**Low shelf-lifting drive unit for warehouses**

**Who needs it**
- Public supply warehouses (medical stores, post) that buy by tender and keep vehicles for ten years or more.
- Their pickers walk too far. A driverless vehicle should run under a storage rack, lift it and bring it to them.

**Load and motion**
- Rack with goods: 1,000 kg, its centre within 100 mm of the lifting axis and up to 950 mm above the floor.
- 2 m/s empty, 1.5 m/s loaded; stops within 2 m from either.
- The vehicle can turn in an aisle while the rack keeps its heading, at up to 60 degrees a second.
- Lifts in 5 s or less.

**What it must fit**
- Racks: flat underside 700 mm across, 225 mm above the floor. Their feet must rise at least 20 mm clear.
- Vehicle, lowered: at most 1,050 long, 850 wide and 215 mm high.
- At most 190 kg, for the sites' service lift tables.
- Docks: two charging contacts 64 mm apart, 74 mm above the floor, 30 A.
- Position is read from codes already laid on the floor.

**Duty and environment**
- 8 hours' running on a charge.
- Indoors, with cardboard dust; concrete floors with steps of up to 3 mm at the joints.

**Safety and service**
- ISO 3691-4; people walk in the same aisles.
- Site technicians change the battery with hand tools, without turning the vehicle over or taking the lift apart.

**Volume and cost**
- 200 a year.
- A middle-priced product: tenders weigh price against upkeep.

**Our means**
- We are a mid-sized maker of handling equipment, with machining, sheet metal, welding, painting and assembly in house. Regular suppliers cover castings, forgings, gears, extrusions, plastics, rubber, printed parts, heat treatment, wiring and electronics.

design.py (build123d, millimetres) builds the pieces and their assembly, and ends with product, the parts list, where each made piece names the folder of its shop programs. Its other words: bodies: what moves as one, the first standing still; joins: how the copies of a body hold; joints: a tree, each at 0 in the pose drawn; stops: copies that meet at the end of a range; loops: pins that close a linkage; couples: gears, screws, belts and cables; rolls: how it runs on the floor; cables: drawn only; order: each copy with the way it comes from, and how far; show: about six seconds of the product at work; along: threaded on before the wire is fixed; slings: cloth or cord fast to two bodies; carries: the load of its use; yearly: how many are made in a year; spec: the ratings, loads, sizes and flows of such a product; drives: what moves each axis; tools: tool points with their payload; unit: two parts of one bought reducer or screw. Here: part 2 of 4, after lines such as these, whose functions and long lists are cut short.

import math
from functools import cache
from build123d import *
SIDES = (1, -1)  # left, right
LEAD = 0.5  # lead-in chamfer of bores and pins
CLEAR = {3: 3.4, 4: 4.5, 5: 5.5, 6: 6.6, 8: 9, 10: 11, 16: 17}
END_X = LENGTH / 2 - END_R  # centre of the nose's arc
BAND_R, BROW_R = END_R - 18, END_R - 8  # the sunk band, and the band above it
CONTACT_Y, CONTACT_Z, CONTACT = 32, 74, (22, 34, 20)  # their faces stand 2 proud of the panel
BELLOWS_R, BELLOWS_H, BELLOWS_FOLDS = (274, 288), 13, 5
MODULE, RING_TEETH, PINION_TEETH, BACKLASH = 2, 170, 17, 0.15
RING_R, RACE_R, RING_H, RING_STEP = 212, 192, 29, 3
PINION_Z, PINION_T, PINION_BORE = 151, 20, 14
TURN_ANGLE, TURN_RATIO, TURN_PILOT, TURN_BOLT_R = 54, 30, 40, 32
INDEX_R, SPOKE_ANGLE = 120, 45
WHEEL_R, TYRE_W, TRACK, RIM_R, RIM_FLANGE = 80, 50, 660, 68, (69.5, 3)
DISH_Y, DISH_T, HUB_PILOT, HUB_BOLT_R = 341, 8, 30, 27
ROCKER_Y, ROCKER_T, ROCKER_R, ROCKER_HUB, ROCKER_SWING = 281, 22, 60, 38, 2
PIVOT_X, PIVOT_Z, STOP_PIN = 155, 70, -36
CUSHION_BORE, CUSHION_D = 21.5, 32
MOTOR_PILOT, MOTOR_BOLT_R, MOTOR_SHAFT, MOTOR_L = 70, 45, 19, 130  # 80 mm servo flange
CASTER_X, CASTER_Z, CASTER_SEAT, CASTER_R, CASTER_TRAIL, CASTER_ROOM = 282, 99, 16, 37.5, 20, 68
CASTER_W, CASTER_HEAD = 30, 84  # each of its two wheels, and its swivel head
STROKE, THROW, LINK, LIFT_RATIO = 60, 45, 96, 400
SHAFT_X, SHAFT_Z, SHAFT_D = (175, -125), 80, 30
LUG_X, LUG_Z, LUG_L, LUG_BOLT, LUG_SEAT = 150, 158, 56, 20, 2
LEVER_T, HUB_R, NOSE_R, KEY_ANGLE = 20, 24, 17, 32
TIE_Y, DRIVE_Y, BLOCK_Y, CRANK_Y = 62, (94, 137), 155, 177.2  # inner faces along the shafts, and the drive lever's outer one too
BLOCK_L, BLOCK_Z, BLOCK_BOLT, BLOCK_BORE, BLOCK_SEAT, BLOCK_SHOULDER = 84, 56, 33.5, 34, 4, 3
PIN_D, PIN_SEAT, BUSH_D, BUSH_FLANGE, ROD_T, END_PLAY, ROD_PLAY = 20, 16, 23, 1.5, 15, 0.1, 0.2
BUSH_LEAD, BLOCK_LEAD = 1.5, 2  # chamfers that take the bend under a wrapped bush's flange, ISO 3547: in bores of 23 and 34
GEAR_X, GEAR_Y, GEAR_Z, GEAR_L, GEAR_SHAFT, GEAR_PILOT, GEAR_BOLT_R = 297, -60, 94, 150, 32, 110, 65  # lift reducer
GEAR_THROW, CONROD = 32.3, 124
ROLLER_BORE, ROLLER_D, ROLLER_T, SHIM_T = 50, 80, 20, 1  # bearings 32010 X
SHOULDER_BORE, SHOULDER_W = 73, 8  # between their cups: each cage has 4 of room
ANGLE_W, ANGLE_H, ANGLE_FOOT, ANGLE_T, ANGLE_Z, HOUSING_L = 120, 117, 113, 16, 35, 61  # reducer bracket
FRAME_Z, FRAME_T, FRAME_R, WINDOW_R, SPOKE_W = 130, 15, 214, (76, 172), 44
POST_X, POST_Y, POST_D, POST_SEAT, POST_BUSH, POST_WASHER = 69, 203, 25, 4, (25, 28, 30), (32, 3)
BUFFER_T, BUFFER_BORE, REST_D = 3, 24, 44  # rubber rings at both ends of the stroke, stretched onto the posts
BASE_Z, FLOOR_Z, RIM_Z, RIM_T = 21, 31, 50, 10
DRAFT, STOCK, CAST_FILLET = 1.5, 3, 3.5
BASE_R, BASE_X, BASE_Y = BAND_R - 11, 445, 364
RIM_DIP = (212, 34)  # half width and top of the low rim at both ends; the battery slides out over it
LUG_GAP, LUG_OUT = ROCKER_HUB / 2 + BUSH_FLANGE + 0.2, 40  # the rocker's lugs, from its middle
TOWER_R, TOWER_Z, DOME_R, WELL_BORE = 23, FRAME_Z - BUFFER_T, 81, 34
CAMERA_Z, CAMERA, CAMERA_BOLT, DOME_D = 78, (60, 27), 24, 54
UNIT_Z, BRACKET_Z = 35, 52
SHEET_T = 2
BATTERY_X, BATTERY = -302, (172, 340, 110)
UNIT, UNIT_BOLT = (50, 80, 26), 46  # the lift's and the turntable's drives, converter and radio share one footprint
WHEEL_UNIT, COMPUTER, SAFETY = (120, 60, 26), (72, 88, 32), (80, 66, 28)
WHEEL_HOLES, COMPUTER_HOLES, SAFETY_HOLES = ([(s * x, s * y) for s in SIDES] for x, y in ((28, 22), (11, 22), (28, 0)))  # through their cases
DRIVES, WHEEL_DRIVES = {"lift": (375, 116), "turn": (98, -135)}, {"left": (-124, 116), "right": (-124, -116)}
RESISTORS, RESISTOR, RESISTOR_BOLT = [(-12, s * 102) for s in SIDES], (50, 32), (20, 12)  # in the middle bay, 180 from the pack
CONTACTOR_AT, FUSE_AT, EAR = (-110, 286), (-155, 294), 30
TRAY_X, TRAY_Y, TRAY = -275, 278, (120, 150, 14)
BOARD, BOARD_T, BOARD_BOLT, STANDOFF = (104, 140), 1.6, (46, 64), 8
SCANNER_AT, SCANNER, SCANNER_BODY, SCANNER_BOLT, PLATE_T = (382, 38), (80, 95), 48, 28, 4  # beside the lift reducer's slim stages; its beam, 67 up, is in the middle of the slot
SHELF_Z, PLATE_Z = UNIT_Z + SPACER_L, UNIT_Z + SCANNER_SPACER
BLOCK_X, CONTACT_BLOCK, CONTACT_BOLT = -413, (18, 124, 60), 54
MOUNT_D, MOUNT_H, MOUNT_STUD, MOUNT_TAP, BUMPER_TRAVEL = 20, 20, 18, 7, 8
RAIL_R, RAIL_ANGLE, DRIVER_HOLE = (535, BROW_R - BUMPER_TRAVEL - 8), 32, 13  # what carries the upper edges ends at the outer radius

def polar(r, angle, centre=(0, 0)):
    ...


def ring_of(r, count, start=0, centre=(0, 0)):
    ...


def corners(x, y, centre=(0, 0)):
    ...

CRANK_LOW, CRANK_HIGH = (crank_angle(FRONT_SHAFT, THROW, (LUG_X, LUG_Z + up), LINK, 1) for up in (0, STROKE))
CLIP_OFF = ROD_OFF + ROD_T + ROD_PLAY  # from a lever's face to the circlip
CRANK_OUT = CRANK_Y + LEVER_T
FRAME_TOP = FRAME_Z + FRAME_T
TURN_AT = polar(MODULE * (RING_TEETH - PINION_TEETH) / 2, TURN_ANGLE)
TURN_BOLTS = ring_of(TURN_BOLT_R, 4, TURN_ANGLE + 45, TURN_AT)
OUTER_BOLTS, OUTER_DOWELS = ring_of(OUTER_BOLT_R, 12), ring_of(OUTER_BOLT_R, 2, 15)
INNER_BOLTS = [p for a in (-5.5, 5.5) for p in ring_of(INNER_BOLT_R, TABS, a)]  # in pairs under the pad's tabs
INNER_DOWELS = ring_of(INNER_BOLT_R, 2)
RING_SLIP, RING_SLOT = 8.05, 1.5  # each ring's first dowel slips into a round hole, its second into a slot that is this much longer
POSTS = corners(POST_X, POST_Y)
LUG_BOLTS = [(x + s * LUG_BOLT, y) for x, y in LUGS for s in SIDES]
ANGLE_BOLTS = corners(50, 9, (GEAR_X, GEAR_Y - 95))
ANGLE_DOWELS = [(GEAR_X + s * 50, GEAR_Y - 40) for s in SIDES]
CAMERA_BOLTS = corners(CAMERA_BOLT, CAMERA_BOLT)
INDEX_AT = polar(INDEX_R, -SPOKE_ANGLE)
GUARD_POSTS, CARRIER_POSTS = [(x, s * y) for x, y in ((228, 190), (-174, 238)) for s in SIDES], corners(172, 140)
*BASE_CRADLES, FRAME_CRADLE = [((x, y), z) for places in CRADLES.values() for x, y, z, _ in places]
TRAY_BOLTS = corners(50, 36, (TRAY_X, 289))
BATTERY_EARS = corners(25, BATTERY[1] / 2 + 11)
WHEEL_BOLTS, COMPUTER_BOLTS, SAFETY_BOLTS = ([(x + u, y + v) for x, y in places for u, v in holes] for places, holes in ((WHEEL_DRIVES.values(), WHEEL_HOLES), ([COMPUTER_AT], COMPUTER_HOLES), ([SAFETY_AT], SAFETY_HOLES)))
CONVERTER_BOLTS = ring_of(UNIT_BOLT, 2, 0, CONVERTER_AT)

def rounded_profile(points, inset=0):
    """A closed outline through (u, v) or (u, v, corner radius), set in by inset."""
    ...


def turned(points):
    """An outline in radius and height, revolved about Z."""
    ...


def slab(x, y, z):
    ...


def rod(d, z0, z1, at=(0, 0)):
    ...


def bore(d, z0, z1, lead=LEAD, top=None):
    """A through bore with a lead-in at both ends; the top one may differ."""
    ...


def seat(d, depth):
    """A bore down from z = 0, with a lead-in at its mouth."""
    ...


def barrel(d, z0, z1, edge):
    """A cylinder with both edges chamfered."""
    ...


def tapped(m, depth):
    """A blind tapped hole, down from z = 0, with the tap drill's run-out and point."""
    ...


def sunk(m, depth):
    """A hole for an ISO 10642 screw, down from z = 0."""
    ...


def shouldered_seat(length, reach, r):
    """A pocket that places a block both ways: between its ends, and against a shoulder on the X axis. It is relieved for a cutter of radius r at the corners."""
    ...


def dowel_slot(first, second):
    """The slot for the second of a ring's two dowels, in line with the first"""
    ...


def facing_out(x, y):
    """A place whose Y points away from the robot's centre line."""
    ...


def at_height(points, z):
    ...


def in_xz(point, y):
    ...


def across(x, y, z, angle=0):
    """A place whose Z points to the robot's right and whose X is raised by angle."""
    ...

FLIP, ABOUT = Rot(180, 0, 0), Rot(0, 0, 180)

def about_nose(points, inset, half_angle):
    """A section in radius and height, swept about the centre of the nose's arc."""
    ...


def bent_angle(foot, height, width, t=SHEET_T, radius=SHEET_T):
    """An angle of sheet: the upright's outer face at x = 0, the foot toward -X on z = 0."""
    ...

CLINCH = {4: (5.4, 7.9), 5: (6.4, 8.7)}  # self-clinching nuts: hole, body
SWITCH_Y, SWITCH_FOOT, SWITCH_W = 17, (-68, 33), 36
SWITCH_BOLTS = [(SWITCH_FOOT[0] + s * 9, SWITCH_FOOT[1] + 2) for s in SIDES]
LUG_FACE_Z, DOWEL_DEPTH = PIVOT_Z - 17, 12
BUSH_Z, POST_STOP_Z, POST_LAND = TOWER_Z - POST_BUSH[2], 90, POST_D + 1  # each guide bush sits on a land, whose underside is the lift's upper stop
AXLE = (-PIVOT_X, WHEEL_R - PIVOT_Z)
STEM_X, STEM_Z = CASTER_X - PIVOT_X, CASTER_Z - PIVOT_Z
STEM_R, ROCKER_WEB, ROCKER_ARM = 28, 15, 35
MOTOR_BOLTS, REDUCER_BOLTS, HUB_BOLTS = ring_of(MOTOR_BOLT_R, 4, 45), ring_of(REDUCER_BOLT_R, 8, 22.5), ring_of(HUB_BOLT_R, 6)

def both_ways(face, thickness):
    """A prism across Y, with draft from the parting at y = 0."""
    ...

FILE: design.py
@cache
def rocker_casting(stock):
    web = rounded_profile([(AXLE[0], AXLE[1] - 54), (STOP_PIN, -20), (0, 10), (0, 44), (AXLE[0], AXLE[1] + 54)])
    arm = rounded_profile([(STOP_PIN + 8, -16, 8), (26, -16, 14), (STEM_X - 50, STEM_Z + 2, 14), (STEM_X - 10, STEM_Z + 2), (STEM_X - 10, STEM_Z + CASTER_SEAT - 1), (STEM_X - 34, STEM_Z + CASTER_SEAT - 1, 10), (STEM_X - 54, 56, 30), (STOP_PIN + 8, 47, 12)])
    faces = rounded_profile([(STEM_X - 40, STEM_Z - stock), (STEM_X + 40, STEM_Z - stock), (STEM_X + 40, STEM_Z + CASTER_SEAT + stock), (STEM_X - 40, STEM_Z + CASTER_SEAT + stock)])
    stem = rod(2 * STEM_R, STEM_Z - stock, STEM_Z + CASTER_SEAT + stock, (STEM_X, 0))
    parts = [both_ways(web, ROCKER_WEB), both_ways(Pos(*AXLE) * Circle(ROCKER_R).face(), ROCKER_T + 2 * stock), both_ways(arm, ROCKER_ARM),
             both_ways(Pos(STOP_PIN / 2, 0) * SlotCenterToCenter(abs(STOP_PIN), 48).face(), ROCKER_HUB + 2 * stock), stem & both_ways(faces, 2 * STEM_R + 2) if stock else stem]
    with BuildPart() as casting:
        for part in parts:
            add(part)
    return casting.part


def make_rocker():
    casting = rocker_casting(0)
    with BuildPart() as rocker:
        add(casting)
        with Locations(across(AXLE[0], 0, AXLE[1])):
            add(bore(MOTOR_PILOT, -ROCKER_T / 2, ROCKER_T / 2), mode=Mode.SUBTRACT)
            add([rod(6, -ROCKER_T, ROCKER_T, p) for p in MOTOR_BOLTS + REDUCER_BOLTS], mode=Mode.SUBTRACT)
        for x, d in ((0, BUSH_D), (STOP_PIN, CUSHION_D)):
            with Locations(across(x, 0, 0)):
                add(bore(d, -ROCKER_HUB / 2, ROCKER_HUB / 2, BUSH_LEAD), mode=Mode.SUBTRACT)
        add(rod(CLEAR[16], 0, 60, (STEM_X, 0)), mode=Mode.SUBTRACT)
    return rocker.part


RIM_WEB = DISH_Y - (TRACK - TYRE_W) / 2  # from the rim's inner face to its dish


def rim_section():
    """The tyre is pressed on from the inner side, up to the flange."""
    c, web, flange, top = 1, RIM_WEB + DISH_T, RIM_FLANGE[0], TYRE_W + RIM_FLANGE[1]
    return [(HUB_PILOT / 2, RIM_WEB + LEAD), (HUB_PILOT / 2 + LEAD, RIM_WEB), (60, RIM_WEB), (60, c), (60 + c, 0), (RIM_R - c, 0), (RIM_R, c), (RIM_R, TYRE_W),
            (flange, TYRE_W), (flange, top - c), (flange - c, top), (58, top), (52, web), (HUB_PILOT / 2, web)]


def make_wheel_rim():
    with BuildPart() as rim:
        add(turned(rim_section()))
        add([rod(CLEAR[8], 0, TYRE_W, p) for p in HUB_BOLTS], mode=Mode.SUBTRACT)
    return rim.part


TYRE_BAND, TYRE_PRESS = 2, 0.2


def make_tyre():
    with BuildPart() as tyre:
        add(barrel(2 * WHEEL_R, 0, TYRE_W, 3))
        add(rod(2 * (RIM_R + TYRE_BAND), 0, TYRE_W), mode=Mode.SUBTRACT)
    return tyre.part


def make_tyre_band():
    """The steel band that the tread is cast on."""
    with BuildPart() as band:
        add(rod(2 * (RIM_R + TYRE_BAND), 0, TYRE_W))
        add(bore(2 * RIM_R - TYRE_PRESS, 0, TYRE_W), mode=Mode.SUBTRACT)
    return band.part


PIN_END = 4.3  # circlip groove and the end beyond it
GROOVES = {20: (19, 1.3, 1.2), 30: (28.6, 1.6, 1.5), 14: (13.4, 1.1, 1), 50: (47, 2.15, 2)}  # DIN 471: groove diameter and width, ring thickness


def grooved_end(d, size, z, end):
    """Outline of a shaft's end from its DIN 471 groove at z."""
    groove, width, _ = GROOVES[size]
    return [(d / 2, z), (groove / 2, z), (groove / 2, z + width), (d / 2, z + width), (d / 2, end - LEAD), (d / 2 - LEAD, end), (0, end)]


ROCKER_PIN_D, ROCKER_PIN_HEAD = PIN_D - 0.04, (26, 4)


def rocker_pin_section():
    (head, t), grip = ROCKER_PIN_HEAD, 2 * LUG_OUT + END_PLAY
    return [(0, -t), (head / 2 - LEAD, -t), (head / 2, LEAD - t), (head / 2, 0), (ROCKER_PIN_D / 2, 0), *grooved_end(ROCKER_PIN_D, 20, grip, grip + PIN_END)]


def make_rocker_pin():
    with BuildPart() as pin:
        add(turned(rocker_pin_section()))
    return pin.part


# Lift

PIN_PRESS, PIN_RUN, SHAFT_RUN, POST_RUN = 0.04, PIN_D - 0.05, SHAFT_D - 0.04, POST_D - 0.08
KEYS = {30: (8, 7, 4, 3.3), 32: (10, 8, 5, 3.3), 19: (6, 6, 3.5, 2.8), 14: (5, 5, 3, 2.3)}  # DIN 6885: width, height, depth in the shaft and in the hub
SET_SCREW, DIMPLE = 8, (6, 2, 3.5)  # its cone point sits in a dimple: mouth, drill, depth
DRIVE_L = DRIVE_Y[1] - DRIVE_Y[0]


def rod_end(face):
    """Outline of a pin's end, beyond the rod that runs beside a lever's face."""
    return grooved_end(PIN_RUN, 20, face + CLIP_OFF, face + CLIP_OFF + PIN_END)


def link_pin_section():
    """Pressed in up to its shoulder."""
    r = (PIN_SEAT + PIN_PRESS) / 2
    return [(0, LEAD), (r - LEAD, LEAD), (r, 3 * LEAD), (r, LEVER_T), (PIN_RUN / 2, LEVER_T), *rod_end(LEVER_T)]


def make_link_pin():
    with BuildPart() as pin:
        add(turned(link_pin_section()))
    return pin.part


def drive_pin_section():
    """Pressed through the whole drive lever, up to its head."""
    r = (PIN_D + PIN_PRESS) / 2
    return [*rocker_pin_section()[:4], (r, 0), (r, DRIVE_L - LEAD), (PIN_RUN / 2, DRIVE_L), *rod_end(DRIVE_L)]


def make_drive_pin():
    with BuildPart() as pin:
        add(turned(drive_pin_section()))
    return pin.part


def keyed_bore(d, length):
    """A bore with its DIN 6885 keyway toward +X."""
    width, _, _, depth = KEYS[d]
    return bore(d, 0, length).fuse(slab((0, d / 2 + depth), (-width / 2, width / 2), (0, length)))


def key_seat(d, length):
    """A round-ended keyway along Z, in the +X side of a shaft."""
    width, _, depth, _ = KEYS[d]
    return Solid.extrude(Plane.YZ.offset(d / 2 - depth) * SlotOverall(length, width, rotation=90).face(), (depth + 1, 0, 0))


def lever_outline(hub, throw, angle):
    lean = math.degrees(math.acos((hub - NOSE_R) / throw))
    nose = polar(throw, angle)
    with BuildSketch() as outline:
        with BuildLine():
            a, b = polar(hub, angle + lean), polar(hub, angle - lean)
            c, d = polar(NOSE_R, angle - lean, nose), polar(NOSE_R, angle + lean, nose)
            ThreePointArc(a, polar(hub, angle + 180), b)
            Line(b, c)
            ThreePointArc(c, polar(NOSE_R, angle, nose), d)
            Line(d, a)
        make_face()
    return outline.sketch.face()


# Levers: hub radius, thickness, the pin's bore, and the arm's angle from the keyway
LEVERS = {"lever": (HUB_R, LEVER_T, PIN_SEAT, KEY_ANGLE), "drive": (HUB_R + 1, DRIVE_L, PIN_D, -KEY_ANGLE)}


def on_shaft_at(angle, z):
    """A place on the skin of a crank shaft, with Z pointing out."""
    return Plane((*polar(SHAFT_D / 2, angle), z), z_dir=(*polar(1, angle), 0)).location


def set_screw_place(kind):
    """In the hub, opposite the arm."""
    _, length, _, angle = LEVERS[kind]
    return on_shaft_at(angle + 180, length / 2)


def lever(kind):
    hub, length, pin, angle = LEVERS[kind]
    outline = lever_outline(hub, THROW, angle)
    with BuildPart() as part:
        extrude(outline, length, dir=(0, 0, 1))
        add(keyed_bore(SHAFT_D, length), mode=Mode.SUBTRACT)
        with Locations(polar(THROW, angle)):
            add(bore(pin, 0, length), mode=Mode.SUBTRACT)
        with Locations(set_screw_place(kind)):
            add(rod(SET_SCREW, -2, hub), mode=Mode.SUBTRACT)
    return part.part


def make_lever():
    """Serves as lift crank, and turned over as tie lever."""
    return lever("lever")


def make_drive_lever():
    return lever("drive")


# The reducer's crank, from the reducer's face outward: its end, the circlip, both bearings, and the two faces of its disc
CRANK_END, ROLLERS = 5.5, (HOUSING_L - 2 * ROLLER_T - SHOULDER_W, HOUSING_L - ROLLER_T)
CRANK_CLIP, CRANK_DISC, CRANK_R, CRANK_COLLAR = ROLLERS[0] - SHIM_T, (HOUSING_L + 2, DRIVE_Y[1] + GEAR_Y), 49, 58
JOURNAL = ROLLER_BORE + 0.02


def journal_section():
    (groove, width, _), r, (back, front) = GROOVES[ROLLER_BORE], JOURNAL / 2, CRANK_DISC
    return [(0, CRANK_END), (r - LEAD, CRANK_END), (r, CRANK_END + LEAD), (r, CRANK_CLIP - width), (groove / 2, CRANK_CLIP - width), (groove / 2, CRANK_CLIP), (r, CRANK_CLIP), (r, HOUSING_L),
            (CRANK_COLLAR / 2, HOUSING_L), (CRANK_COLLAR / 2, back), (CRANK_R, back), (CRANK_R, front), (0, front)]


def make_reducer_crank():
    """One piece with its pin. Two tapered roller bearings take the rod's pull, so the reducer's shaft gives torque alone."""
    face = CRANK_DISC[1]
    with BuildPart() as crank:
        add(turned(journal_section()))
        with Locations((GEAR_THROW, 0)):
            add(turned([(0, face), (PIN_RUN / 2, face), *rod_end(face)]))
        with Locations(Pos(0, 0, CRANK_END) * ABOUT):
            add(keyed_bore(GEAR_SHAFT, face - CRANK_END), mode=Mode.SUBTRACT)
    return crank.part


SHAFT_HALF = CRANK_OUT + END_PLAY + PIN_END + 0.4
LEVER_KEY, DRIVE_KEY = LEVER_T, 40
# Each lever's place along its shaft, the length of its key, and the angle of its set screw's dimple
SHAFT_KEYS = [(s * (y + LEVER_T / 2), LEVER_KEY, 180 + way * KEY_ANGLE) for y, way in ((TIE_Y, -1), (CRANK_Y, 1)) for s in SIDES]
DRIVE_KEY_AT = (sum(DRIVE_Y) / 2, DRIVE_KEY, 180 - KEY_ANGLE)


def shaft_end():
    return grooved_end(SHAFT_RUN, 30, CRANK_OUT + END_PLAY, SHAFT_HALF)


def crank_shaft(keys):
    mouth, drill, depth = DIMPLE
    dimple = turned([(0, 0), (mouth / 2, 0), (drill / 2, (drill - mouth) / 2), (drill / 2, -depth), (0, -depth)])
    seats = [Pos(0, 0, z) * key_seat(SHAFT_D, length) for z, length, _ in keys] + [on_shaft_at(angle, z) * dimple for z, _, angle in keys]
    with BuildPart() as shaft:
        add(turned([(r, -z) for r, z in reversed(shaft_end())] + shaft_end()))
        add(seats, mode=Mode.SUBTRACT)
    return shaft.part


def make_front_shaft():
    return crank_shaft([*SHAFT_KEYS, DRIVE_KEY_AT])


def make_rear_shaft():
    return crank_shaft(SHAFT_KEYS)


BLOCK_DROP = SHAFT_Z - BLOCK_Z


def block_outline(corner=4.5):
    with BuildSketch() as outline:
        with Locations((0, BLOCK_SHOULDER)):
            Rectangle(BLOCK_L, BLOCK_DROP + BLOCK_SHOULDER, align=(Align.CENTER, Align.MAX))
        add(Circle(BLOCK_DROP, mode=Mode.PRIVATE) & Rectangle(BLOCK_L, BLOCK_L, align=(Align.CENTER, Align.MIN), mode=Mode.PRIVATE))
        fillet([v for v in outline.vertices() if abs(v.Y - BLOCK_SHOULDER) < 0.01 and abs(v.X) < BLOCK_DROP], corner)
    return outline.sketch.face()


def make_bearing_block():
    outline = block_outline()
    with BuildPart() as block:
        extrude(outline, LEVER_T, dir=(0, 0, 1))
        add(bore(BLOCK_BORE, 0, LEVER_T, top=BLOCK_LEAD), mode=Mode.SUBTRACT)
        with Locations(*[Plane((s * BLOCK_BOLT, 0, LEVER_T / 2), z_dir=(0, 1, 0)).location for s in SIDES]):
            add(rod(CLEAR[8], -BLOCK_DROP, BLOCK_SHOULDER), mode=Mode.SUBTRACT)
    return block.part


# Rods: centres, radius of the eyes, waist, and how far the waist is set off to pass a bearing block
EYE = 16
RODS = {"link": (LINK, EYE, 24, 0), "tie": (SHAFT_X[0] - SHAFT_X[1], EYE, 18, 0), "conrod": (CONROD, EYE + 2, 20, 7)}


def rod_outline(kind):
    centres, eye, waist, off = RODS[kind]
    with BuildSketch() as outline:
        with Locations((centres / 2, off)):
            Rectangle(centres, waist)
        with Locations((0, 0), (centres, 0)):
            Circle(eye)
        fillet([v for v in outline.vertices() if abs(abs(v.Y - off) - waist / 2) < 0.01], 14)
    return outline.sketch.face()


def eyed_rod(kind):
    outline = rod_outline(kind)
    with BuildPart() as part:
        extrude(outline, ROD_T, dir=(0, 0, 1))
        with Locations((0, 0), (RODS[kind][0], 0)):
            add(bore(BUSH_D, 0, ROD_T, BUSH_LEAD), mode=Mode.SUBTRACT)
    return part.part


def make_lift_link():
    return eyed_rod("link")


def make_tie_rod():
    return eyed_rod("tie")


def make_connecting_rod():
    return eyed_rod("conrod")


LUG_DROP, LUG_TAP = LUG_Z - FRAME_TOP + LUG_SEAT, 14


def lug_outline():
    return rounded_profile([(-LUG_L / 2, -LUG_DROP), (LUG_L / 2, -LUG_DROP), (LUG_L / 2, EYE, 8), (-LUG_L / 2, EYE, 8)])


def make_frame_lug():
    outline = lug_outline()
    with BuildPart() as lug:
        extrude(outline, LEVER_T, dir=(0, 0, 1))
        add(bore(PIN_SEAT, 0, LEVER_T), mode=Mode.SUBTRACT)
        with Locations(*[Plane((s * LUG_BOLT, -LUG_DROP, LEVER_T / 2), z_dir=(0, -1, 0)).location for s in SIDES]):
            add(tapped(8, LUG_TAP), mode=Mode.SUBTRACT)
    return lug.part


GEAR_BOLTS, DOWEL_SLIP = ring_of(GEAR_BOLT_R, 4, 45), 10.05
ANGLE_HOLES, ANGLE_PINS = ([(x - GEAR_X, y - GEAR_Y) for x, y in places] for places in (ANGLE_BOLTS, ANGLE_DOWELS))


PILOT_DEPTH, GEAR_TAP, TROUGH_R = 6, 17, 53


def make_reducer_bracket():
    """Housing of the crank's bearings, whose cups go in from both ends against one shoulder: the reducer's face on the X axis, the foot toward -Y. A trough in the foot lets the crank turn all round."""
    section = rounded_profile([(0, 0), (0, ANGLE_H), (-HOUSING_L, ANGLE_H), (-HOUSING_L, ANGLE_T), (-ANGLE_FOOT, ANGLE_T), (-ANGLE_FOOT, 0)])
    with BuildPart() as bracket:
        extrude(Plane.YZ * section, ANGLE_W / 2, both=True)
        with Locations(across(0, 0, GEAR_Z - ANGLE_Z)):
            add([FLIP * seat(GEAR_PILOT, PILOT_DEPTH), rod(SHOULDER_BORE, 0, HOUSING_L), rod(2 * TROUGH_R, HOUSING_L, ANGLE_FOOT)], mode=Mode.SUBTRACT)
            add([Pos(0, 0, PILOT_DEPTH) * FLIP * seat(ROLLER_D, ROLLERS[0] + ROLLER_T - PILOT_DEPTH), Pos(0, 0, HOUSING_L) * seat(ROLLER_D, ROLLER_T)], mode=Mode.SUBTRACT)
            add([Pos(*p) * FLIP * tapped(8, GEAR_TAP) for p in GEAR_BOLTS], mode=Mode.SUBTRACT)
        add([rod(CLEAR[10], 0, ANGLE_T, p) for p in ANGLE_HOLES] + [rod(DOWEL_SLIP, 0, DOWEL_DEPTH, p) for p in ANGLE_PINS], mode=Mode.SUBTRACT)
    return bracket.part


def frame_plan():
    """The lift frame as it is cut from plate."""
    with BuildSketch() as windows:
        Circle(WINDOW_R[1])
        for s in SIDES:
            Rectangle(2 * FRAME_R, SPOKE_W, s * SPOKE_ANGLE, mode=Mode.SUBTRACT)
        Circle(WINDOW_R[0], mode=Mode.SUBTRACT)
        with Locations(TURN_AT):
            Circle(46, mode=Mode.SUBTRACT)
        fillet(windows.vertices(), 8)
    with BuildSketch() as plan:
        Circle(FRAME_R)
        with Locations(*corners(LUG_X - 15, CRANK_OUT - 45.5)):
            RectangleRounded(LUG_L + 46, 90, 6)
        with Locations(*corners(POST_X, POST_Y - 15)):
            SlotCenterToCenter(30, 2 * TOWER_R, rotation=90)
        add(windows.sketch, mode=Mode.SUBTRACT)
    return plan.sketch.face()


LUG_SEATS, LUG_POCKET = [facing_out(*p) for p in corners(LUG_X, CRANK_Y)], (LUG_L + 0.05, LEVER_T + 10, 4.5)
FRAME_TAPS = [(OUTER_BOLTS, 8), (CAMERA_BOLTS + CARRIER_POSTS, 4), (FRAME_CRADLE[:1], 5), ([INDEX_AT], 12)]


def make_lift_frame():
    """Cut from thicker plate and faced on both sides: the slewing ring's seat is flat within 0.1."""
    plan, pocket, slot = frame_plan(), shouldered_seat(*LUG_POCKET), dowel_slot(*OUTER_DOWELS)
    with BuildPart() as frame:
        extrude(plan, FRAME_T, dir=(0, 0, 1))
        with BuildSketch(Plane.XY.offset(FRAME_T)):
            with Locations(*LUG_SEATS):
                add(pocket)
        extrude(amount=-LUG_SEAT, mode=Mode.SUBTRACT)
        with Locations(*LUG_BOLTS):
            add(rod(CLEAR[8], 0, FRAME_T), mode=Mode.SUBTRACT)
        with Locations(*POSTS):
            add([FLIP * seat(POST_D, POST_SEAT), Pos(0, 0, FRAME_T) * sunk(10, FRAME_T)], mode=Mode.SUBTRACT)
        with Locations(*at_height(TURN_BOLTS, FRAME_T)):
            add(sunk(5, FRAME_T), mode=Mode.SUBTRACT)
        with Locations(TURN_AT):
            add(bore(TURN_PILOT, 0, FRAME_T), mode=Mode.SUBTRACT)
        add([rod(d, 0, FRAME_T, p) for places, d in ((OUTER_DOWELS[:1], RING_SLIP), *FRAME_TAPS) for p in places], mode=Mode.SUBTRACT)
        extrude(slot, FRAME_T, dir=(0, 0, 1), mode=Mode.SUBTRACT)
    return frame.part


POST_L = FRAME_Z + POST_SEAT - POST_STOP_Z + STROKE + BUFFER_T
POST_TAPS = (10, 18), (8, 16)  # head and foot: thread, depth


def make_guide_post():
    with BuildPart() as post:
        add(barrel(POST_RUN, 0, POST_L, LEAD))
        for place, tap in zip((Pos(0, 0, POST_L), FLIP), POST_TAPS):
            with Locations(place):
                add(tapped(*tap), mode=Mode.SUBTRACT)
    return post.part


def make_stop_washer():
    """Under each guide post; the buffer on it meets a step in the tower at the top of the stroke."""
    with BuildPart() as washer:
        with BuildSketch():
            Circle(POST_WASHER[0] / 2)
            Circle(CLEAR[8] / 2, mode=Mode.SUBTRACT)
        extrude(amount=POST_WASHER[1])
    return washer.part


# Turntable drive


def gear_outline(teeth, tip, root, thinner):
    """Involute teeth of 20 degrees with the first on +X, thinner by that much at the pitch circle."""
    pitch = MODULE * teeth / 2
    base = pitch * math.cos(math.radians(20))
    involute = lambda r: math.tan(a := math.acos(base / max(r, base))) - a
    half = lambda r: math.degrees((math.pi * MODULE / 2 - thinner) / (2 * pitch) + involute(pitch) - involute(r))
    start, edges = max(root, base), []
    for k in range(teeth):
        a, step = 360 * k / teeth, 360 / teeth
        for s in SIDES:
            edges.append(Edge.make_three_point_arc(*(polar(r, a + s * half(r)) for r in (start, (start + tip) / 2, tip))))
            if start > root:
                edges.append(Edge.make_line(polar(root, a + s * half(root)), polar(start, a + s * half(root))))
        edges.append(Edge.make_line(polar(tip, a - half(tip)), polar(tip, a + half(tip))))
        edges.append(Edge.make_line(polar(root, a + half(root)), polar(root, a + step - half(root))))
    return Face(Wire(edges))


def make_pinion():
    pitch = MODULE * PINION_TEETH / 2
    outline = gear_outline(PINION_TEETH, pitch + MODULE, pitch - 1.25 * MODULE, BACKLASH)
    with BuildPart() as pinion:
        extrude(outline, PINION_T, dir=(0, 0, 1))
        add(keyed_bore(PINION_BORE, PINION_T), mode=Mode.SUBTRACT)
    return pinion.part


def race(r):
    """The V in which the two rings of the slewing ring hold each other, from the bottom up."""
    middle = (RING_H + RING_STEP) / 2
    return [(r, middle - 4), (r - 4, middle), (r, middle + 4)]


RING_TAP, COUNTERBORE = 18, (14, 9)


def make_slewing_outer_ring():
    r = RACE_R + 2.05
    with BuildPart() as ring:
        add(turned([(r, 0), *race(r), (r, RING_H), (RING_R - 1, RING_H), (RING_R, RING_H - 1), (RING_R, 1), (RING_R - 1, 0)]))
        add([rod(CLEAR[8], 0, RING_H, p) for p in OUTER_BOLTS] + [rod(8, 0, 10, p) for p in OUTER_DOWELS], mode=Mode.SUBTRACT)
        add([rod(COUNTERBORE[0], RING_H - COUNTERBORE[1], RING_H, p) for p in OUTER_BOLTS], mode=Mode.SUBTRACT)
    return ring.part


def make_slewing_gear_ring():
    r, top, pitch = RACE_R + 1.95, RING_H + RING_STEP, MODULE * RING_TEETH / 2
    gaps = Rot(0, 0, TURN_ANGLE) * gear_outline(RING_TEETH, pitch + 1.25 * MODULE, pitch - 0.8 * MODULE, -BACKLASH)
    with BuildPart() as ring:
        add(turned([(pitch - 5, RING_STEP), (r, RING_STEP), *race(r), (r, top), (pitch - 5, top)]))
        extrude(gaps, top, dir=(0, 0, 1), mode=Mode.SUBTRACT)
        add([rod(8, top - RING_TAP, top, p) for p in INNER_BOLTS] + [rod(8, top - 10, top, p) for p in INNER_DOWELS], mode=Mode.SUBTRACT)
    return ring.part

# Mounts of the electrics

BOARD_AT = (TRAY_X, TRAY_Y)
BOARD_BOLTS = corners(*BOARD_BOLT, BOARD_AT)
INLETS, INLET_H = {"plus": ((36, 49), 0), "minus": ((-28, -55), 180)}, 10  # M6 screw terminals: place, and the way that the lug points
OUTLET_Y = {"left": 22, "right": -5, "lift": -30, "turn": -50}  # along the front edge: Mini-Fit Sr. for the wheels, XT60 for the others
FUSE_PEGS, FUSE_PEG = {name: (-2, OUTLET_Y[name] + 3.25) for name in DRIVES}, 2.4  # ATO fuse holders
SOCKET_PEGS, SOCKET_PEG = {name: [(BOARD[0] / 2 - 13.6, OUTLET_Y[name] + s * 10.73) for s in SIDES] for name in WHEEL_DRIVES}, 3  # Mini-Fit Sr. 42820
CONTROL_BOLTS = CONVERTER_BOLTS + SAFETY_BOLTS


def tray_holes(side):
    """Holes of a tray, from its middle: for its spacers, and for pressed-in standoffs (left) or nuts (right)."""
    holes = [((x, side * y), CLEAR[4]) for x, y in TRAY_BOLTS] + ([(p, 4.2) for p in BOARD_BOLTS] if side > 0 else [(p, CLINCH[4][0]) for p in CONTROL_BOLTS])
    return [((x - TRAY_X, y - side * TRAY_Y), d) for (x, y), d in holes]


def tray(side):
    """A plate whose two ends are turned down."""
    length, width, lip = TRAY
    t, x = SHEET_T, width / 2
    section = rounded_profile([(-x, t - lip), (-x, t, 2 * t), (x, t, 2 * t), (x, t - lip), (x - t, t - lip), (x - t, 0, t), (t - x, 0, t), (t - x, t - lip)])
    with BuildPart() as part:
        extrude(Plane.YZ * section, length / 2, both=True)
        add([rod(d, 0, t, p) for p, d in tray_holes(side)], mode=Mode.SUBTRACT)
    return part.part


def make_power_tray():
    return tray(1)


def make_control_tray():
    return tray(-1)


def make_power_board():
    with BuildPart() as board:
        with BuildSketch():
            RectangleRounded(*BOARD, 3)
            with Locations(*corners(*BOARD_BOLT)):
                Circle(1.6, mode=Mode.SUBTRACT)
            for places, d in ((FUSE_PEGS.values(), FUSE_PEG), (sum(SOCKET_PEGS.values(), []), SOCKET_PEG)):
                with Locations(*places):
                    Circle(d / 2, mode=Mode.SUBTRACT)
        extrude(amount=BOARD_T)
    return board.part


SWITCHES = [polar(THROW, a - 2 * KEY_ANGLE, (SHAFT_X[1], SHAFT_Z)) for a in (CRANK_LOW, CRANK_HIGH)]
SWITCH_REACH, SWITCH_HOLE, SWITCH_Z = 26, 12.4, (98, 126)
SWITCH_X = SWITCH_FOOT[0] - SWITCH_W / 2, SWITCH_FOOT[0] + SWITCH_W / 2, SWITCHES[0][0] - 16
SWITCH_PLATE = [(SWITCH_X[0], UNIT_Z + 2 * SHEET_T), (SWITCH_X[1], UNIT_Z + 2 * SHEET_T), (SWITCH_X[1], SWITCH_Z[0], 10), (SWITCH_FOOT[0], SWITCH_Z[1], 10), (SWITCH_X[2], SWITCH_Z[1], 6), (SWITCH_X[2], SWITCH_Z[0], 6), (SWITCH_X[0], SWITCH_Z[0], 8)]


def make_switch_bracket():
    """Holds the lift's two switches before the end of the left rear tie pin; drawn in its place."""
    foot, plate = Pos(SWITCH_FOOT[0], SWITCH_Y, UNIT_Z) * Rot(0, 0, -90) * bent_angle(SWITCH_REACH, 3 * SHEET_T, SWITCH_W), rounded_profile(SWITCH_PLATE)
    with BuildPart() as bracket:
        add(foot)
        with BuildSketch(Plane.XZ.offset(-SWITCH_Y - SHEET_T)):
            add(plate)
            with Locations(*SWITCHES):
                Circle(SWITCH_HOLE / 2, mode=Mode.SUBTRACT)
        extrude(amount=SHEET_T)
        add([rod(CLEAR[4], UNIT_Z, UNIT_Z + SHEET_T, p) for p in SWITCH_BOLTS], mode=Mode.SUBTRACT)
    return bracket.part


CONTACT_POCKET, CONTACT_STEM = 6, 12
CONTACT_MID = UNIT_Z + CONTACT_BLOCK[2] / 2 - CONTACT_Z  # the block's middle, from the contacts
CONTACT_REACH = CONTACT_BLOCK[0] - CONTACT_POCKET


def make_contact_block():
    """Carries the charging contacts; Z points to the tail, Y up."""
    t, width, height = CONTACT_BLOCK
    with BuildPart() as block:
        with Locations((0, CONTACT_MID)):
            Box(width, height, t, align=(Align.CENTER, Align.CENTER, Align.MIN))
        with BuildSketch(Plane.XY.offset(t)):
            with Locations((CONTACT_Y, 0), (-CONTACT_Y, 0)):
                RectangleRounded(CONTACT[0] + 0.2, CONTACT[1] + 0.2, 3.1)
        extrude(amount=-CONTACT_POCKET, mode=Mode.SUBTRACT)
        add([rod(CONTACT_STEM + 0.5, 0, t, (s * CONTACT_Y, 0)) for s in SIDES], mode=Mode.SUBTRACT)
        with Locations(*[Plane((s * CONTACT_BOLT, CONTACT_MID, t / 2), z_dir=(0, 1, 0)).location for s in SIDES]):
            add(rod(CLEAR[5], -height / 2, height / 2), mode=Mode.SUBTRACT)
    return block.part


CONTACT_TAP, CONTACT_WASHER = 15, 1.6


def make_contact():
    """Its stem passes through the block, so that the cable's lug is clamped on copper alone."""
    with BuildPart() as contact:
        with BuildSketch():
            RectangleRounded(*CONTACT[:2], 3)
        extrude(amount=CONTACT[2])
        add(rod(CONTACT_STEM, -CONTACT_REACH, 0))
        with Locations(Pos(0, 0, -CONTACT_REACH) * FLIP):
            add(tapped(6, CONTACT_TAP), mode=Mode.SUBTRACT)
    return contact.part




def plug(at, way, d=10, length=7):
    """A plug in its socket, standing out from the face at that point."""
    return Solid.make_cylinder(d / 2, length + 1, Plane(Vector(at) - Vector(way), z_dir=way))


def unit(body, *added, less=()):
    with BuildPart() as part:
        add(body)
        if added:
            add(added)
        if less:
            add(less, mode=Mode.SUBTRACT)
    return part.part


def block(length, width, z0, z1, r=3):
    return Solid.extrude(Pos(0, 0, z0) * RectangleRounded(length, width, r).face(), (0, 0, z1 - z0))


def hexagon(flats, z0, z1):
    return Solid.extrude(Pos(0, 0, z0) * RegularPolygon(flats / 2, 6, major_radius=False).face(), (0, 0, z1 - z0))


# Sockets of each unit, in its own coordinates: point on its face (or an angled plug's knee), way out and, where it differs from the small ones', the mated plug's diameter and length
PLUG_L, M8_PLUG, M12_PLUG, DRIVE_PLUG = 7, (10, 20), (15, 28), (13, 18)
PACK_PLUG, CHARGE_PLUG, SIGNAL_PLUG = (20, 38), (14, 30), (13, 26)  # angled: 120 A for 16 mm2, 60 A for 10 mm2, and M12
# Each lead of a wheel motor arches free between two plugs that point up, the thick one over the rear shaft. They follow the rockers at a radius of 7.5 diameters or more
PLUG_RISE = {"power": 30, "encoder": 40}
MOTOR_PLUGS = {"power": ((0, 6), 17, 24, 22), "encoder": ((0, -14), 11, 24, 16)}  # angled, and turned to suit: place on the cap, diameter, height, reach
LIFT_PLUGS = {"power": (16, 75), "encoder": (-2, 105)}  # the lift motor has them on its side: height over its axis, and distance from its flange
TURN_PORTS = {"power": ((40, 0, -66), (1, 0, 0)), "encoder": ((36, 0, -91), (1, 0, 0))}
UNIT_PORTS = {name: ((x, y, UNIT[2]), (0, 0, 1), *DRIVE_PLUG) for name, x, y in (("supply", -12, -24), ("motor", -12, 24), ("encoder", 12, 24), ("bus", 12, -24), ("home", 12, 0))}
WHEEL_PORTS = {name: ((x, y, WHEEL_UNIT[2]), (0, 0, 1), *size) for name, x, y, size in (("supply", -50, 22, (15, 20)), ("bus in", 50, 22, M8_PLUG), ("resistor", 50, -22, M8_PLUG), ("bus out", 28, -22, M8_PLUG))}
WHEEL_KNEES = {name: ((x, 0, WHEEL_UNIT[2] + 14), in_xz(polar(1, rise), 0), *size) for name, x, rise, size in (("motor", -50, 42, (15, 20)), ("encoder", 24, 30, (9, 16)))}
RESISTOR_PORT = ((-17, 0, 16), (0, 0, 1))
CAMERA_PORT = ((-CAMERA[0] / 2, 0, CAMERA[1] / 2), (-1, 0, 0))
# The pack's plugs are on its lid, outside the guard ring, and pull straight up once the top cover is off
BATTERY_PORTS = {name: ((x, y, BATTERY[2] + 17), (*polar(1, way), 0), *size) for name, x, y, way, size in (
    ("plus", -16, 128, 60, PACK_PLUG), ("minus", -54, 124, 110, PACK_PLUG), ("charge plus", -42, 80, 180, CHARGE_PLUG), ("charge minus", -42, -80, 180, CHARGE_PLUG),
    ("aux", -60, -122, -90, SIGNAL_PLUG), ("data", -34, -128, -60, SIGNAL_PLUG), ("switch", -8, -134, -50, SIGNAL_PLUG))}
PORT_PITCH = 22
COMPUTER_GRID = (("high", "low", "radio"), ("upper camera", "floor camera", "speaker"), ("supply", "battery", None), ("tail lamps", "safety", "lamps"))  # on its top, from the inner row out
COMPUTER_PORTS = {name: (((i - 1) * PORT_PITCH, (1.5 - j) * PORT_PITCH, COMPUTER[2]), (0, 0, 1), *M12_PLUG) for j, row in enumerate(COMPUTER_GRID) for i, name in enumerate(row) if name}
PORT_ZIGZAG = [(k * PORT_PITCH / 2, 21 if k % 2 else 7) for k in range(2, -3, -1)]  # two rows, set off by half a pitch
SAFETY_PORTS = {name: (point, way, *M8_PLUG) for way, names, points in (
    ((1, 0, 0), ("contactor", "right bus", "front stop", "left bus", "front edge"), [(SAFETY[0] / 2, y, z) for y, z in PORT_ZIGZAG]),
    ((0, -1, 0), ("scanner", "rescue", "buttons", "computer"), [((1.5 - k) * PORT_PITCH, -SAFETY[1] / 2, 14) for k in range(4)]),
    ((-1, 0, 0), ("rear stop", "supply", "rear edge"), [(-SAFETY[0] / 2, y, z) for y, z in PORT_ZIGZAG])) for name, point in zip(names, points)}
SCANNER_PORT = ((6, -SCANNER[0] / 2, 24), (0, -1, 0), *M12_PLUG)


def plugs(ports, d=10):
    return [plug(at, way, *(size or (d, PLUG_L))) for at, way, *size in ports]


def angled_plugs(ports, face):
    """Each rises from the face at that height to its knee."""
    return [*(rod(d + 2, face - 1, z + d / 2 + 1, (x, y)) for (x, y, z), _, d, _ in ports), *plugs(ports)]


def rear_port(length, x=0):
    return (x, 0, -length), (0, 0, -1)


def motor_section(z0, z1):
    return block(80, 80, z0, z1, 6).cut(*(rod(20, z0, z1, p) for p in ring_of(MOTOR_BOLT_R + 3, 4, 45)))


def make_servo_stator():
    """80 mm flange, 70 mm pilot, 90 mm bolt circle."""
    return unit(block(80, 80, -8, 0, 6), motor_section(-90, -8), rod(MOTOR_PILOT - 0.03, 0, 3), less=[rod(20.1, -90, 3), rod(44, -80, -14), *(rod(CLEAR[6], -8, 0, p) for p in MOTOR_BOLTS)])


MOTOR_KEY_Z, MOTOR_KEY = 28, 16


def make_servo_rotor():
    return unit(rod(MOTOR_SHAFT - 0.02, 4, 38), rod(20, -MOTOR_L + 10, 4), rod(43, -79.9, -14.1), less=[Pos(0, 0, MOTOR_KEY_Z) * key_seat(MOTOR_SHAFT, MOTOR_KEY)])


BRAKE_END = MOTOR_L - 15


def make_servo_brake():
    return unit(motor_section(-BRAKE_END, -90), less=[rod(20.1, -BRAKE_END, -90)])


def make_servo_encoder():
    return unit(barrel(56, -MOTOR_L, -BRAKE_END, 1), less=[rod(20.1, -MOTOR_L + 9, -BRAKE_END)])


def servo_plug(kind):
    _, d, height, reach = MOTOR_PLUGS[kind]
    return unit(rod(d, 0, height + d / 2), plug((0, 0, height), (1, 0, 0), d - 2, reach))


def make_hub_reducer_case():
    return unit(rod(118, 0, 8), rod(88, 8, 40), rod(MOTOR_PILOT - 0.03, -5, 0), less=[rod(26, -5, 0), rod(30.1, -4.1, 20), rod(70.1, 20, 40), *(rod(CLEAR[6], 0, 8, p) for p in REDUCER_BOLTS)])


HUB_FACE = DISH_Y - ROCKER_Y - ROCKER_T / 2


def make_hub_reducer_output():
    return unit(rod(70, 20.1, 40.1), rod(76, 40.1, HUB_FACE), rod(HUB_PILOT - 0.03, HUB_FACE, HUB_FACE + 5), less=[rod(14.1, 20, 34), *(rod(8, HUB_FACE - 16, HUB_FACE, p) for p in HUB_BOLTS)])


def make_hub_reducer_sun():
    return unit(rod(30, -4, 19.9), rod(14, 19.9, 33), less=[Pos(0, 0, -4) * keyed_bore(MOTOR_SHAFT, 21)])


GEAR_KEY_Z, GEAR_KEY, GEAR_FLANGE, GEAR_SHAFT_L = 36, 50, 10, 65


GEAR_STAGE, GEAR_NECK = 54, 85  # length of the output stage, and diameter of the stages before it


def make_lift_reducer_case():
    """115 mm square flange, 110 mm pilot, 130 mm bolt circle; 80 mm servo flange at the input."""
    holes = [rod(CLEAR[8], -GEAR_FLANGE, 0, p) for p in GEAR_BOLTS] + [rod(6, -GEAR_L, 16 - GEAR_L, p) for p in MOTOR_BOLTS]
    return unit(barrel(114, -GEAR_STAGE, 0, 1.5), rod(GEAR_NECK, 18 - GEAR_L, -GEAR_STAGE), block(80, 80, -GEAR_L, 18 - GEAR_L, 6), block(115, 115, -GEAR_FLANGE, 0, 12), rod(GEAR_PILOT - 0.03, 0, 4),
                less=[rod(45.1, -20, 4), rod(84.1, -46, -20), rod(56.1, -104, -46), rod(30.1, 15.9 - GEAR_L, -104), rod(26, -GEAR_L, -104), rod(MOTOR_PILOT, -GEAR_L, 4 - GEAR_L), *holes])


def make_lift_reducer_output():
    return unit(rod(56, -103.9, -45.9), rod(84, -45.9, -20.1), rod(45, -20.1, 5), barrel(GEAR_SHAFT - 0.04, 4, GEAR_SHAFT_L, LEAD), less=[rod(14.1, -104, -80), Pos(0, 0, GEAR_KEY_Z) * key_seat(GEAR_SHAFT, GEAR_KEY)])


ROLLER_CUP = 4.5  # from the cone's back to the cup


def make_bearing_cone():
    return unit(turned([(ROLLER_BORE / 2, 0), (32, 0), (32, 2), (35.95, ROLLER_CUP), (31.95, ROLLER_T), (ROLLER_BORE / 2, ROLLER_T)]))


def make_bearing_cup():
    r = ROLLER_D / 2 + 0.01
    return unit(turned([(36, ROLLER_CUP), (r, ROLLER_CUP), (r, ROLLER_T), (32, ROLLER_T)]))


def make_lift_reducer_sun():
    return unit(rod(30, 16 - GEAR_L, -104.1), rod(14, -104.1, -81), less=[Pos(0, 0, 16 - GEAR_L) * keyed_bore(MOTOR_SHAFT, 23)])


def make_turn_reducer_case():
    return unit(rod(80, -40, 0), rod(TURN_PILOT - 0.03, 0, 4), less=[rod(20.1, -12, 4), rod(50.1, -32, -12), rod(10.1, -40, -32), *(rod(5, -14, 0, p) for p in ring_of(TURN_BOLT_R, 4, 45))])


PINION_KEY = 16


def make_turn_reducer_output():
    step = PINION_Z - FRAME_Z
    shaft = [(0, -31.9), (25, -31.9), (25, -12.1), (10, -12.1), (10, step), (PINION_BORE / 2 - 0.01, step), *grooved_end(PINION_BORE - 0.02, 14, step + PINION_T, step + PINION_T + 3.5)]
    return unit(turned(shaft), less=[rod(10.1, -32, -20), Pos(0, 0, step + PINION_T / 2) * key_seat(PINION_BORE, PINION_KEY)])


def make_turn_stator():
    return unit(rod(80, -74, -40), *plugs([TURN_PORTS["power"]], 12), less=[rod(10.1, -74, -40), rod(51, -69, -45)])


def make_turn_rotor():
    return unit(rod(10, -92, -21), rod(50, -68.9, -45.1))


def make_turn_brake():
    return unit(rod(76, -85, -74), less=[rod(10.1, -85, -74)])


def make_turn_encoder():
    return unit(rod(72, -97, -85), *plugs([TURN_PORTS["encoder"]]), less=[rod(10.1, -93, -85)])


CASTER_AXLE, CASTER_STEM = (-CASTER_TRAIL, 0, CASTER_R), 35


CASTER_HALF = CASTER_W + 2  # over the wheels' hub


def make_caster_stem():
    """M16 stem."""
    return unit(barrel(CASTER_HEAD - 4, CASTER_Z - 9, CASTER_Z, 1.5), rod(16, CASTER_Z, CASTER_Z + CASTER_STEM), rod(20, CASTER_Z - 20, CASTER_Z - 9), rod(32, CASTER_Z - 23, CASTER_Z - 19))


def make_caster_fork():
    leg, outside = rounded_profile([(-20, CASTER_Z - 18), (-34, CASTER_R, 8), (-24, CASTER_R - 14, 8), (-8, CASTER_R - 8, 8), (20, CASTER_Z - 18)]), CASTER_HALF + 4
    legs = [Solid.extrude(Plane.XZ.offset(s * (CASTER_HALF + 0.1)) * leg, (0, -s * 4, 0)) for s in SIDES]
    axle = [across(*CASTER_AXLE) * part for part in (rod(12, -outside, outside), hexagon(17, outside, outside + 6), hexagon(17, -outside - 6, -outside))]
    return unit(rod(CASTER_HEAD, CASTER_Z - 18.9, CASTER_Z - 9.1), *legs, *axle, less=[rod(20.1, CASTER_Z - 20, CASTER_Z)])


def make_caster_wheel():
    treads = [barrel(2 * CASTER_R, z, z + CASTER_W, 2.5) for z in (1.5, -1.5 - CASTER_W)]
    return unit(*treads, rod(24, -CASTER_HALF, CASTER_HALF), less=[rod(12.1, -CASTER_HALF, CASTER_HALF)])


def bush(d, outside, length, flange=None):
    """DIN ISO 3547 lined bush, from z = 0 up. Its flange lies under z = 0, and is bent out with a radius of its own thickness."""
    r, hole = outside / 2 + 0.02, d / 2
    wide, t = flange or (0, 0)
    foot = [(hole, -t, t), (wide / 2, -t), (wide / 2, 0), (r, 0, t)] if flange else [(hole, 0.3), (hole + 0.3, 0), (r - 0.3, 0), (r, 0.3)]
    return unit(Solid.revolve(Plane.XZ * rounded_profile([*foot, (r, length - 0.3), (r - 0.3, length), (hole + 0.3, length), (hole, length - 0.3)]), 360, Axis.Z))


def make_rocker_cushion():
    half = ROCKER_HUB / 2 - 1
    return unit(barrel(CUSHION_D + 0.1, -half, half, 1), less=[bore(CUSHION_BORE, -half, half)])


def make_bumper_mount():
    """Rubber between two steel plates: an M6 stud below and a tapped hole above."""
    return unit(rod(MOUNT_D, 0, MOUNT_H), rod(6, -MOUNT_STUD, 0), less=[rod(6, MOUNT_H - MOUNT_TAP, MOUNT_H)])


def key(d, length):
    """DIN 6885 A, lying as it does in a shaft of d."""
    width, height, depth, _ = KEYS[d]
    return unit(Solid.extrude(Plane.YZ.offset(d / 2 - depth) * SlotOverall(length, width, rotation=90).face(), (height, 0, 0)))


def circlip(d):
    """DIN 471."""
    groove, _, t = GROOVES[d]
    wide = 0.1 * d + 0.7
    return unit(rod(groove + 2 * wide, 0, t), *(rod(wide + 1.6, 0, t, polar(groove / 2 + wide / 2 + 0.9, s * 300 / d)) for s in SIDES), less=[rod(groove, 0, t), slab((0, d), (-0.6, 0.6), (0, t))])


HEADS = {3: (5.5, 2.5), 4: (7, 3), 5: (8.5, 4), 6: (10, 5), 8: (13, 6), 10: (16, 8)}  # cap screws: head, key


def shank(m, length):
    tip = min(0.12 * m, 0.6)
    return [(0, -length), (m / 2 - tip, -length), (m / 2, tip - length)]


def cap_screw(m, length):
    """ISO 4762."""
    r, key_size = HEADS[m][0] / 2, HEADS[m][1]
    return unit(turned([*shank(m, length), (m / 2, 0), (r, 0), (r, 0.9 * m), (r - 0.1 * m, m), (0, m)]), less=[hexagon(key_size, 0.45 * m, m)])


def button_screw(m, length):
    """ISO 7380."""
    return unit(turned([*shank(m, length), (m / 2, 0), (0.95 * m, 0), (0.95 * m, 0.08 * m), (0.75 * m, 0.36 * m), (0.38 * m, 0.55 * m), (0, 0.55 * m)]), less=[hexagon(0.6 * m, 0.22 * m, m)])


def flat_screw(m, length):
    """ISO 10642."""
    return unit(turned([*shank(m, length), (m / 2, -0.62 * m), (1.12 * m, 0), (0, 0)]), less=[hexagon(0.6 * m, -0.4 * m, 0)])


def set_screw(m, length):
    """ISO 4027, with a cone point."""
    return unit(turned([(0, -length), (m / 8, -length), (m / 2, 3 * m / 8 - length), (m / 2, 0), (0, 0)]), less=[hexagon(m / 2, -0.39 * length, 0)])


def nut(m, flats, height):
    return unit(hexagon(flats, 0, height), less=[rod(m, 0, height)])


def washer(hole, outside, t):
    return unit(rod(outside, 0, t), less=[rod(hole, 0, t)])


def spacer_floor(m, length):
    return max(length - 2.6 * m, 3.5)


def spacer(m, length):
    """Hexagon spacer with a stud below and a tapped hole above."""
    return unit(hexagon(2 * m - 1, 0, length), rod(m, -2 * m, 0), less=[rod(m, spacer_floor(m, length), length)])


def clinch_nut(m):
    return unit(rod(CLINCH[m][1], 0, 2), rod(CLINCH[m][0], -0.9, 0), less=[rod(m, -1, 2)])


def make_bellows():
    """Folded; its cuffs are bonded to the guard ring and the carrier. Its ten flanks are 120 long, and open to 73."""
    (inner, outer), cloth, cuff = BELLOWS_R, 2.5, 1
    folds = [((inner, outer - cloth)[k % 2], cuff + k * (BELLOWS_H - 2 * cuff) / (2 * BELLOWS_FOLDS)) for k in range(2 * BELLOWS_FOLDS + 1)]
    outside = [(outer, 0), (outer, cuff), *((r + cloth, z) for r, z in folds), (outer, BELLOWS_H - cuff), (outer, BELLOWS_H)]
    return unit(turned([(inner, 0), *folds, (inner, BELLOWS_H), *outside[::-1]]))


EDGE_ANGLE, EDGE_TOP = 33, RIM_DIP[1] - 1
EDGE_PORTS = [((*polar(BASE_R + 3.5, s * 11, (END_X, 0)), EDGE_TOP + 3.5), (-1, 0, 0)) for s in SIDES]
UPPER_ANGLE, UPPER_BACK, UPPER_FOOT = 25, RAIL_R[1] - 10, SHELF_Z - 12
UPPER_PORTS = [((*polar(UPPER_BACK, s * 23, (END_X, 0)), UPPER_FOOT + 5), (*polar(-1, s * 23), 0)) for s in SIDES]


def make_safety_edge():
    """Bonded round the base's rim, within 1 of the lower lip of nose or tail."""
    rim = BASE_R - (EDGE_TOP - BASE_Z) * math.tan(math.radians(DRAFT))
    strip = about_nose([(BASE_R, BASE_Z), (BASE_R + 25, BASE_Z, 2), (BASE_R + 24.5, BASE_Z + 5, 4), (BASE_R + 15, EDGE_TOP), (rim, EDGE_TOP)], 0, EDGE_ANGLE)
    return unit(strip, *(rod(6, EDGE_TOP - 1, z + 2.5, (x, y)) for (x, y, z), _ in EDGE_PORTS), *plugs(EDGE_PORTS, 4.5))


def make_upper_edge():
    """Its rail is bonded under the scanner shelf or the edge rail; its rubber lies within 1 of the brow."""
    strip = about_nose([(UPPER_BACK, UPPER_FOOT), (BROW_R - 3.3, UPPER_FOOT, 2), (BROW_R - 4.9, SHELF_Z, 2), (UPPER_BACK, SHELF_Z)], 0, UPPER_ANGLE)
    return unit(strip, *plugs(UPPER_PORTS, 6))


CRADLE_T, CRADLE_TIE, CRADLE_RISE, BUNDLES = 4, 13, 5, {"flank": 17, "cross": 26, "bay": 19}


def cable_cradle(d):
    """A screwed-down cradle and its tie, round a bundle of d that runs along X."""
    tie = Plane.YZ.offset(CRADLE_TIE) * Pos(0, CRADLE_RISE + d / 2)
    return unit(Pos(5, 0, 0) * block(24, 12, 0, CRADLE_T), slab((CRADLE_TIE - 4, CRADLE_TIE + 4), (-5, 5), (0, CRADLE_RISE - 0.5)), tie * rod(d + 2.4, -2.4, 2.4), less=[tie * rod(d, -5, 5), rod(CLEAR[5], 0, CRADLE_T)])


def eared(body, reach, *ports, along=(0, 1), d=10):
    """A case with two ears for M4 screws."""
    ears = [(s * reach * along[0], s * reach * along[1]) for s in SIDES]
    foot = Solid.extrude(SlotCenterToCenter(2 * reach, 11, rotation=90 * along[1]).face(), (0, 0, 2))
    return unit(body, foot, *plugs(ports, d), less=[rod(CLEAR[4], 0, 2, p) for p in ears])


def cased(size, holes, *added):
    """A case with two holes through it for M4 screws."""
    return unit(block(*size[:2], 0, size[2]), *added, less=[rod(CLEAR[4], 0, size[2], p) for p in holes])


def make_servo_drive():
    return eared(block(*UNIT[:2], 0, UNIT[2]), UNIT_BOLT, *UNIT_PORTS.values())


def make_wheel_drive():
    return cased(WHEEL_UNIT, WHEEL_HOLES, *plugs(WHEEL_PORTS.values()), *angled_plugs(WHEEL_KNEES.values(), WHEEL_UNIT[2]))


def make_brake_resistor():
    """The base takes its heat."""
    bolts = [rod(CLEAR[4], 0, 2, (s * RESISTOR_BOLT[0], s * RESISTOR_BOLT[1])) for s in SIDES]
    return unit(block(*RESISTOR, 0, 2), block(RESISTOR[0], 16, 0, 16, 2), *plugs([RESISTOR_PORT]), less=bolts)


CONVERTER_PORTS = {name: ((x, end * UNIT[1] / 2, 16), (0, end, 0), *DRIVE_PLUG) for name, x, end in (("in", -14, -1), ("safety", 14, -1), ("computer", 14, 1))}
RADIO_PORT, SPEAKER_PORT = ((0, -22, UNIT[2]), (0, 0, 1)), ((-14, 0, 20), (0, 0, 1))
CONTACTOR_PORTS = {name: ((x, y, 48), (0, 0, 1)) for name, x, y in (("in", 0, -12), ("out", 0, 12), ("coil", 13, 0))}
FUSE_PORTS = {name: ((0, y, 24), (0, 0, 1)) for name, y in (("in", -18), ("out", 18))}


def make_converter():
    return eared(block(*UNIT[:2], 0, UNIT[2]), UNIT_BOLT, *CONVERTER_PORTS.values())


def make_radio():
    return eared(block(*UNIT[:2], 0, UNIT[2]).fuse(*(rod(9, UNIT[2], UNIT[2] + 50, (-14, y)) for y in (0, 30))), UNIT_BOLT, RADIO_PORT)


def make_speaker():
    """Its cone looks down through a hole in the base's floor."""
    return unit(eared(block(46, 36, 0, 20, 8), EAR, SPEAKER_PORT, along=(1, 0)), less=[turned([(0, 0), (15, 0), (5, 5), (0, 5)])])


def make_contactor():
    return eared(barrel(44, 0, 48, 2), EAR, *CONTACTOR_PORTS.values(), d=12)


def make_main_fuse():
    return eared(block(22, 50, 0, 24), EAR, *FUSE_PORTS.values(), d=12)


def make_computer():
    """The base takes its heat."""
    return cased(COMPUTER, COMPUTER_HOLES, *plugs(COMPUTER_PORTS.values()))


def make_safety_controller():
    return cased(SAFETY, SAFETY_HOLES, *plugs(SAFETY_PORTS.values()))


def make_battery():
    length, width, height = BATTERY
    lid_screws = [rod(7, height, height + 1.5, (x, y)) for x in (-74, 74) for y in range(-150, 151, 75)]
    seam = block(length + 2, width + 2, height - 8, height - 7).cut(block(length - 2, width - 2, height - 8, height - 7, 4))
    isolator = [Pos(-52, 0, height) * part for part in (barrel(44, -1, 6, 1), block(8, 38, 5, 18))]  # takes a padlock
    return unit(block(length, width, 0, height, 5), *(Pos(x, y - math.copysign(2, y), 0) * block(26, 24, 0, 4) for x, y in BATTERY_EARS), *lid_screws, *isolator, *angled_plugs(BATTERY_PORTS.values(), height),
                less=[seam, *(rod(CLEAR[8], 0, 4, p) for p in BATTERY_EARS)])


def make_camera():
    size, height = CAMERA
    return unit(block(size, size, 0, height), *plugs([CAMERA_PORT]), less=[rod(CLEAR[4], 0, height, p) for p in CAMERA_BOLTS])


def make_camera_dome():
    """The ring light round the lens."""
    return unit(Solid.revolve(Plane.XZ * rounded_profile([(0, 0), (DOME_D / 2, 0), (DOME_D / 2, 12, 6), (10, 15, 20), (0, 15)]), 360, Axis.Z))


SCANNER_TAP = 8


def make_scanner():
    size, height = SCANNER
    head = turned([(0, SCANNER_BODY), (size / 2 - 8, SCANNER_BODY), (size / 2 - 2, height - 10), (size / 2 - 2, height - 2), (size / 2 - 4, height), (0, height)])
    return unit(block(size, size, 0, SCANNER_BODY, 6), head, *plugs([SCANNER_PORT]), less=[rod(5, 0, SCANNER_TAP, p) for p in corners(SCANNER_BOLT, SCANNER_BOLT)])


SWITCH_L, BUTTON_L, STOP_L, RESCUE_L = 39, 19, 21, 14  # to the socket


def make_proximity_switch():
    """M12 x 1 barrel, sensing face at z = 0."""
    return unit(rod(12, -SWITCH_L, 0), *plugs([rear_port(SWITCH_L)]))


def make_rescue_socket():
    """M12 panel socket with its cap; the panel's face is z = 0."""
    return unit(rod(12, -RESCUE_L, 0), barrel(16, 0, 8, 1), *plugs([rear_port(RESCUE_L)]))


def make_button():
    """22 mm metal push button; the panel's face is z = 0."""
    return unit(turned([(0, -BUTTON_L), (9, -BUTTON_L), (9, -16), (11, -16), (11, 0), (12.5, 0), (12.5, 1), (11, 2.2), (9.4, 2.2), (9.4, 1), (8.6, 1), (8.6, 2.2), (0, 2.2)]), *plugs([rear_port(BUTTON_L)], 15))


def make_panel_nut():
    return unit(rod(26.5, 0, 4), less=[rod(22, 0, 4)])


def make_stop_body():
    """22 mm stop switch; the panel's face is z = 0."""
    return unit(turned([(0, -STOP_L), (10.5, -STOP_L), (10.5, -14), (11, -14), (11, 0), (15, 0), (15, 9), (13, 12), (0, 12)]), *plugs([rear_port(STOP_L)], 12))
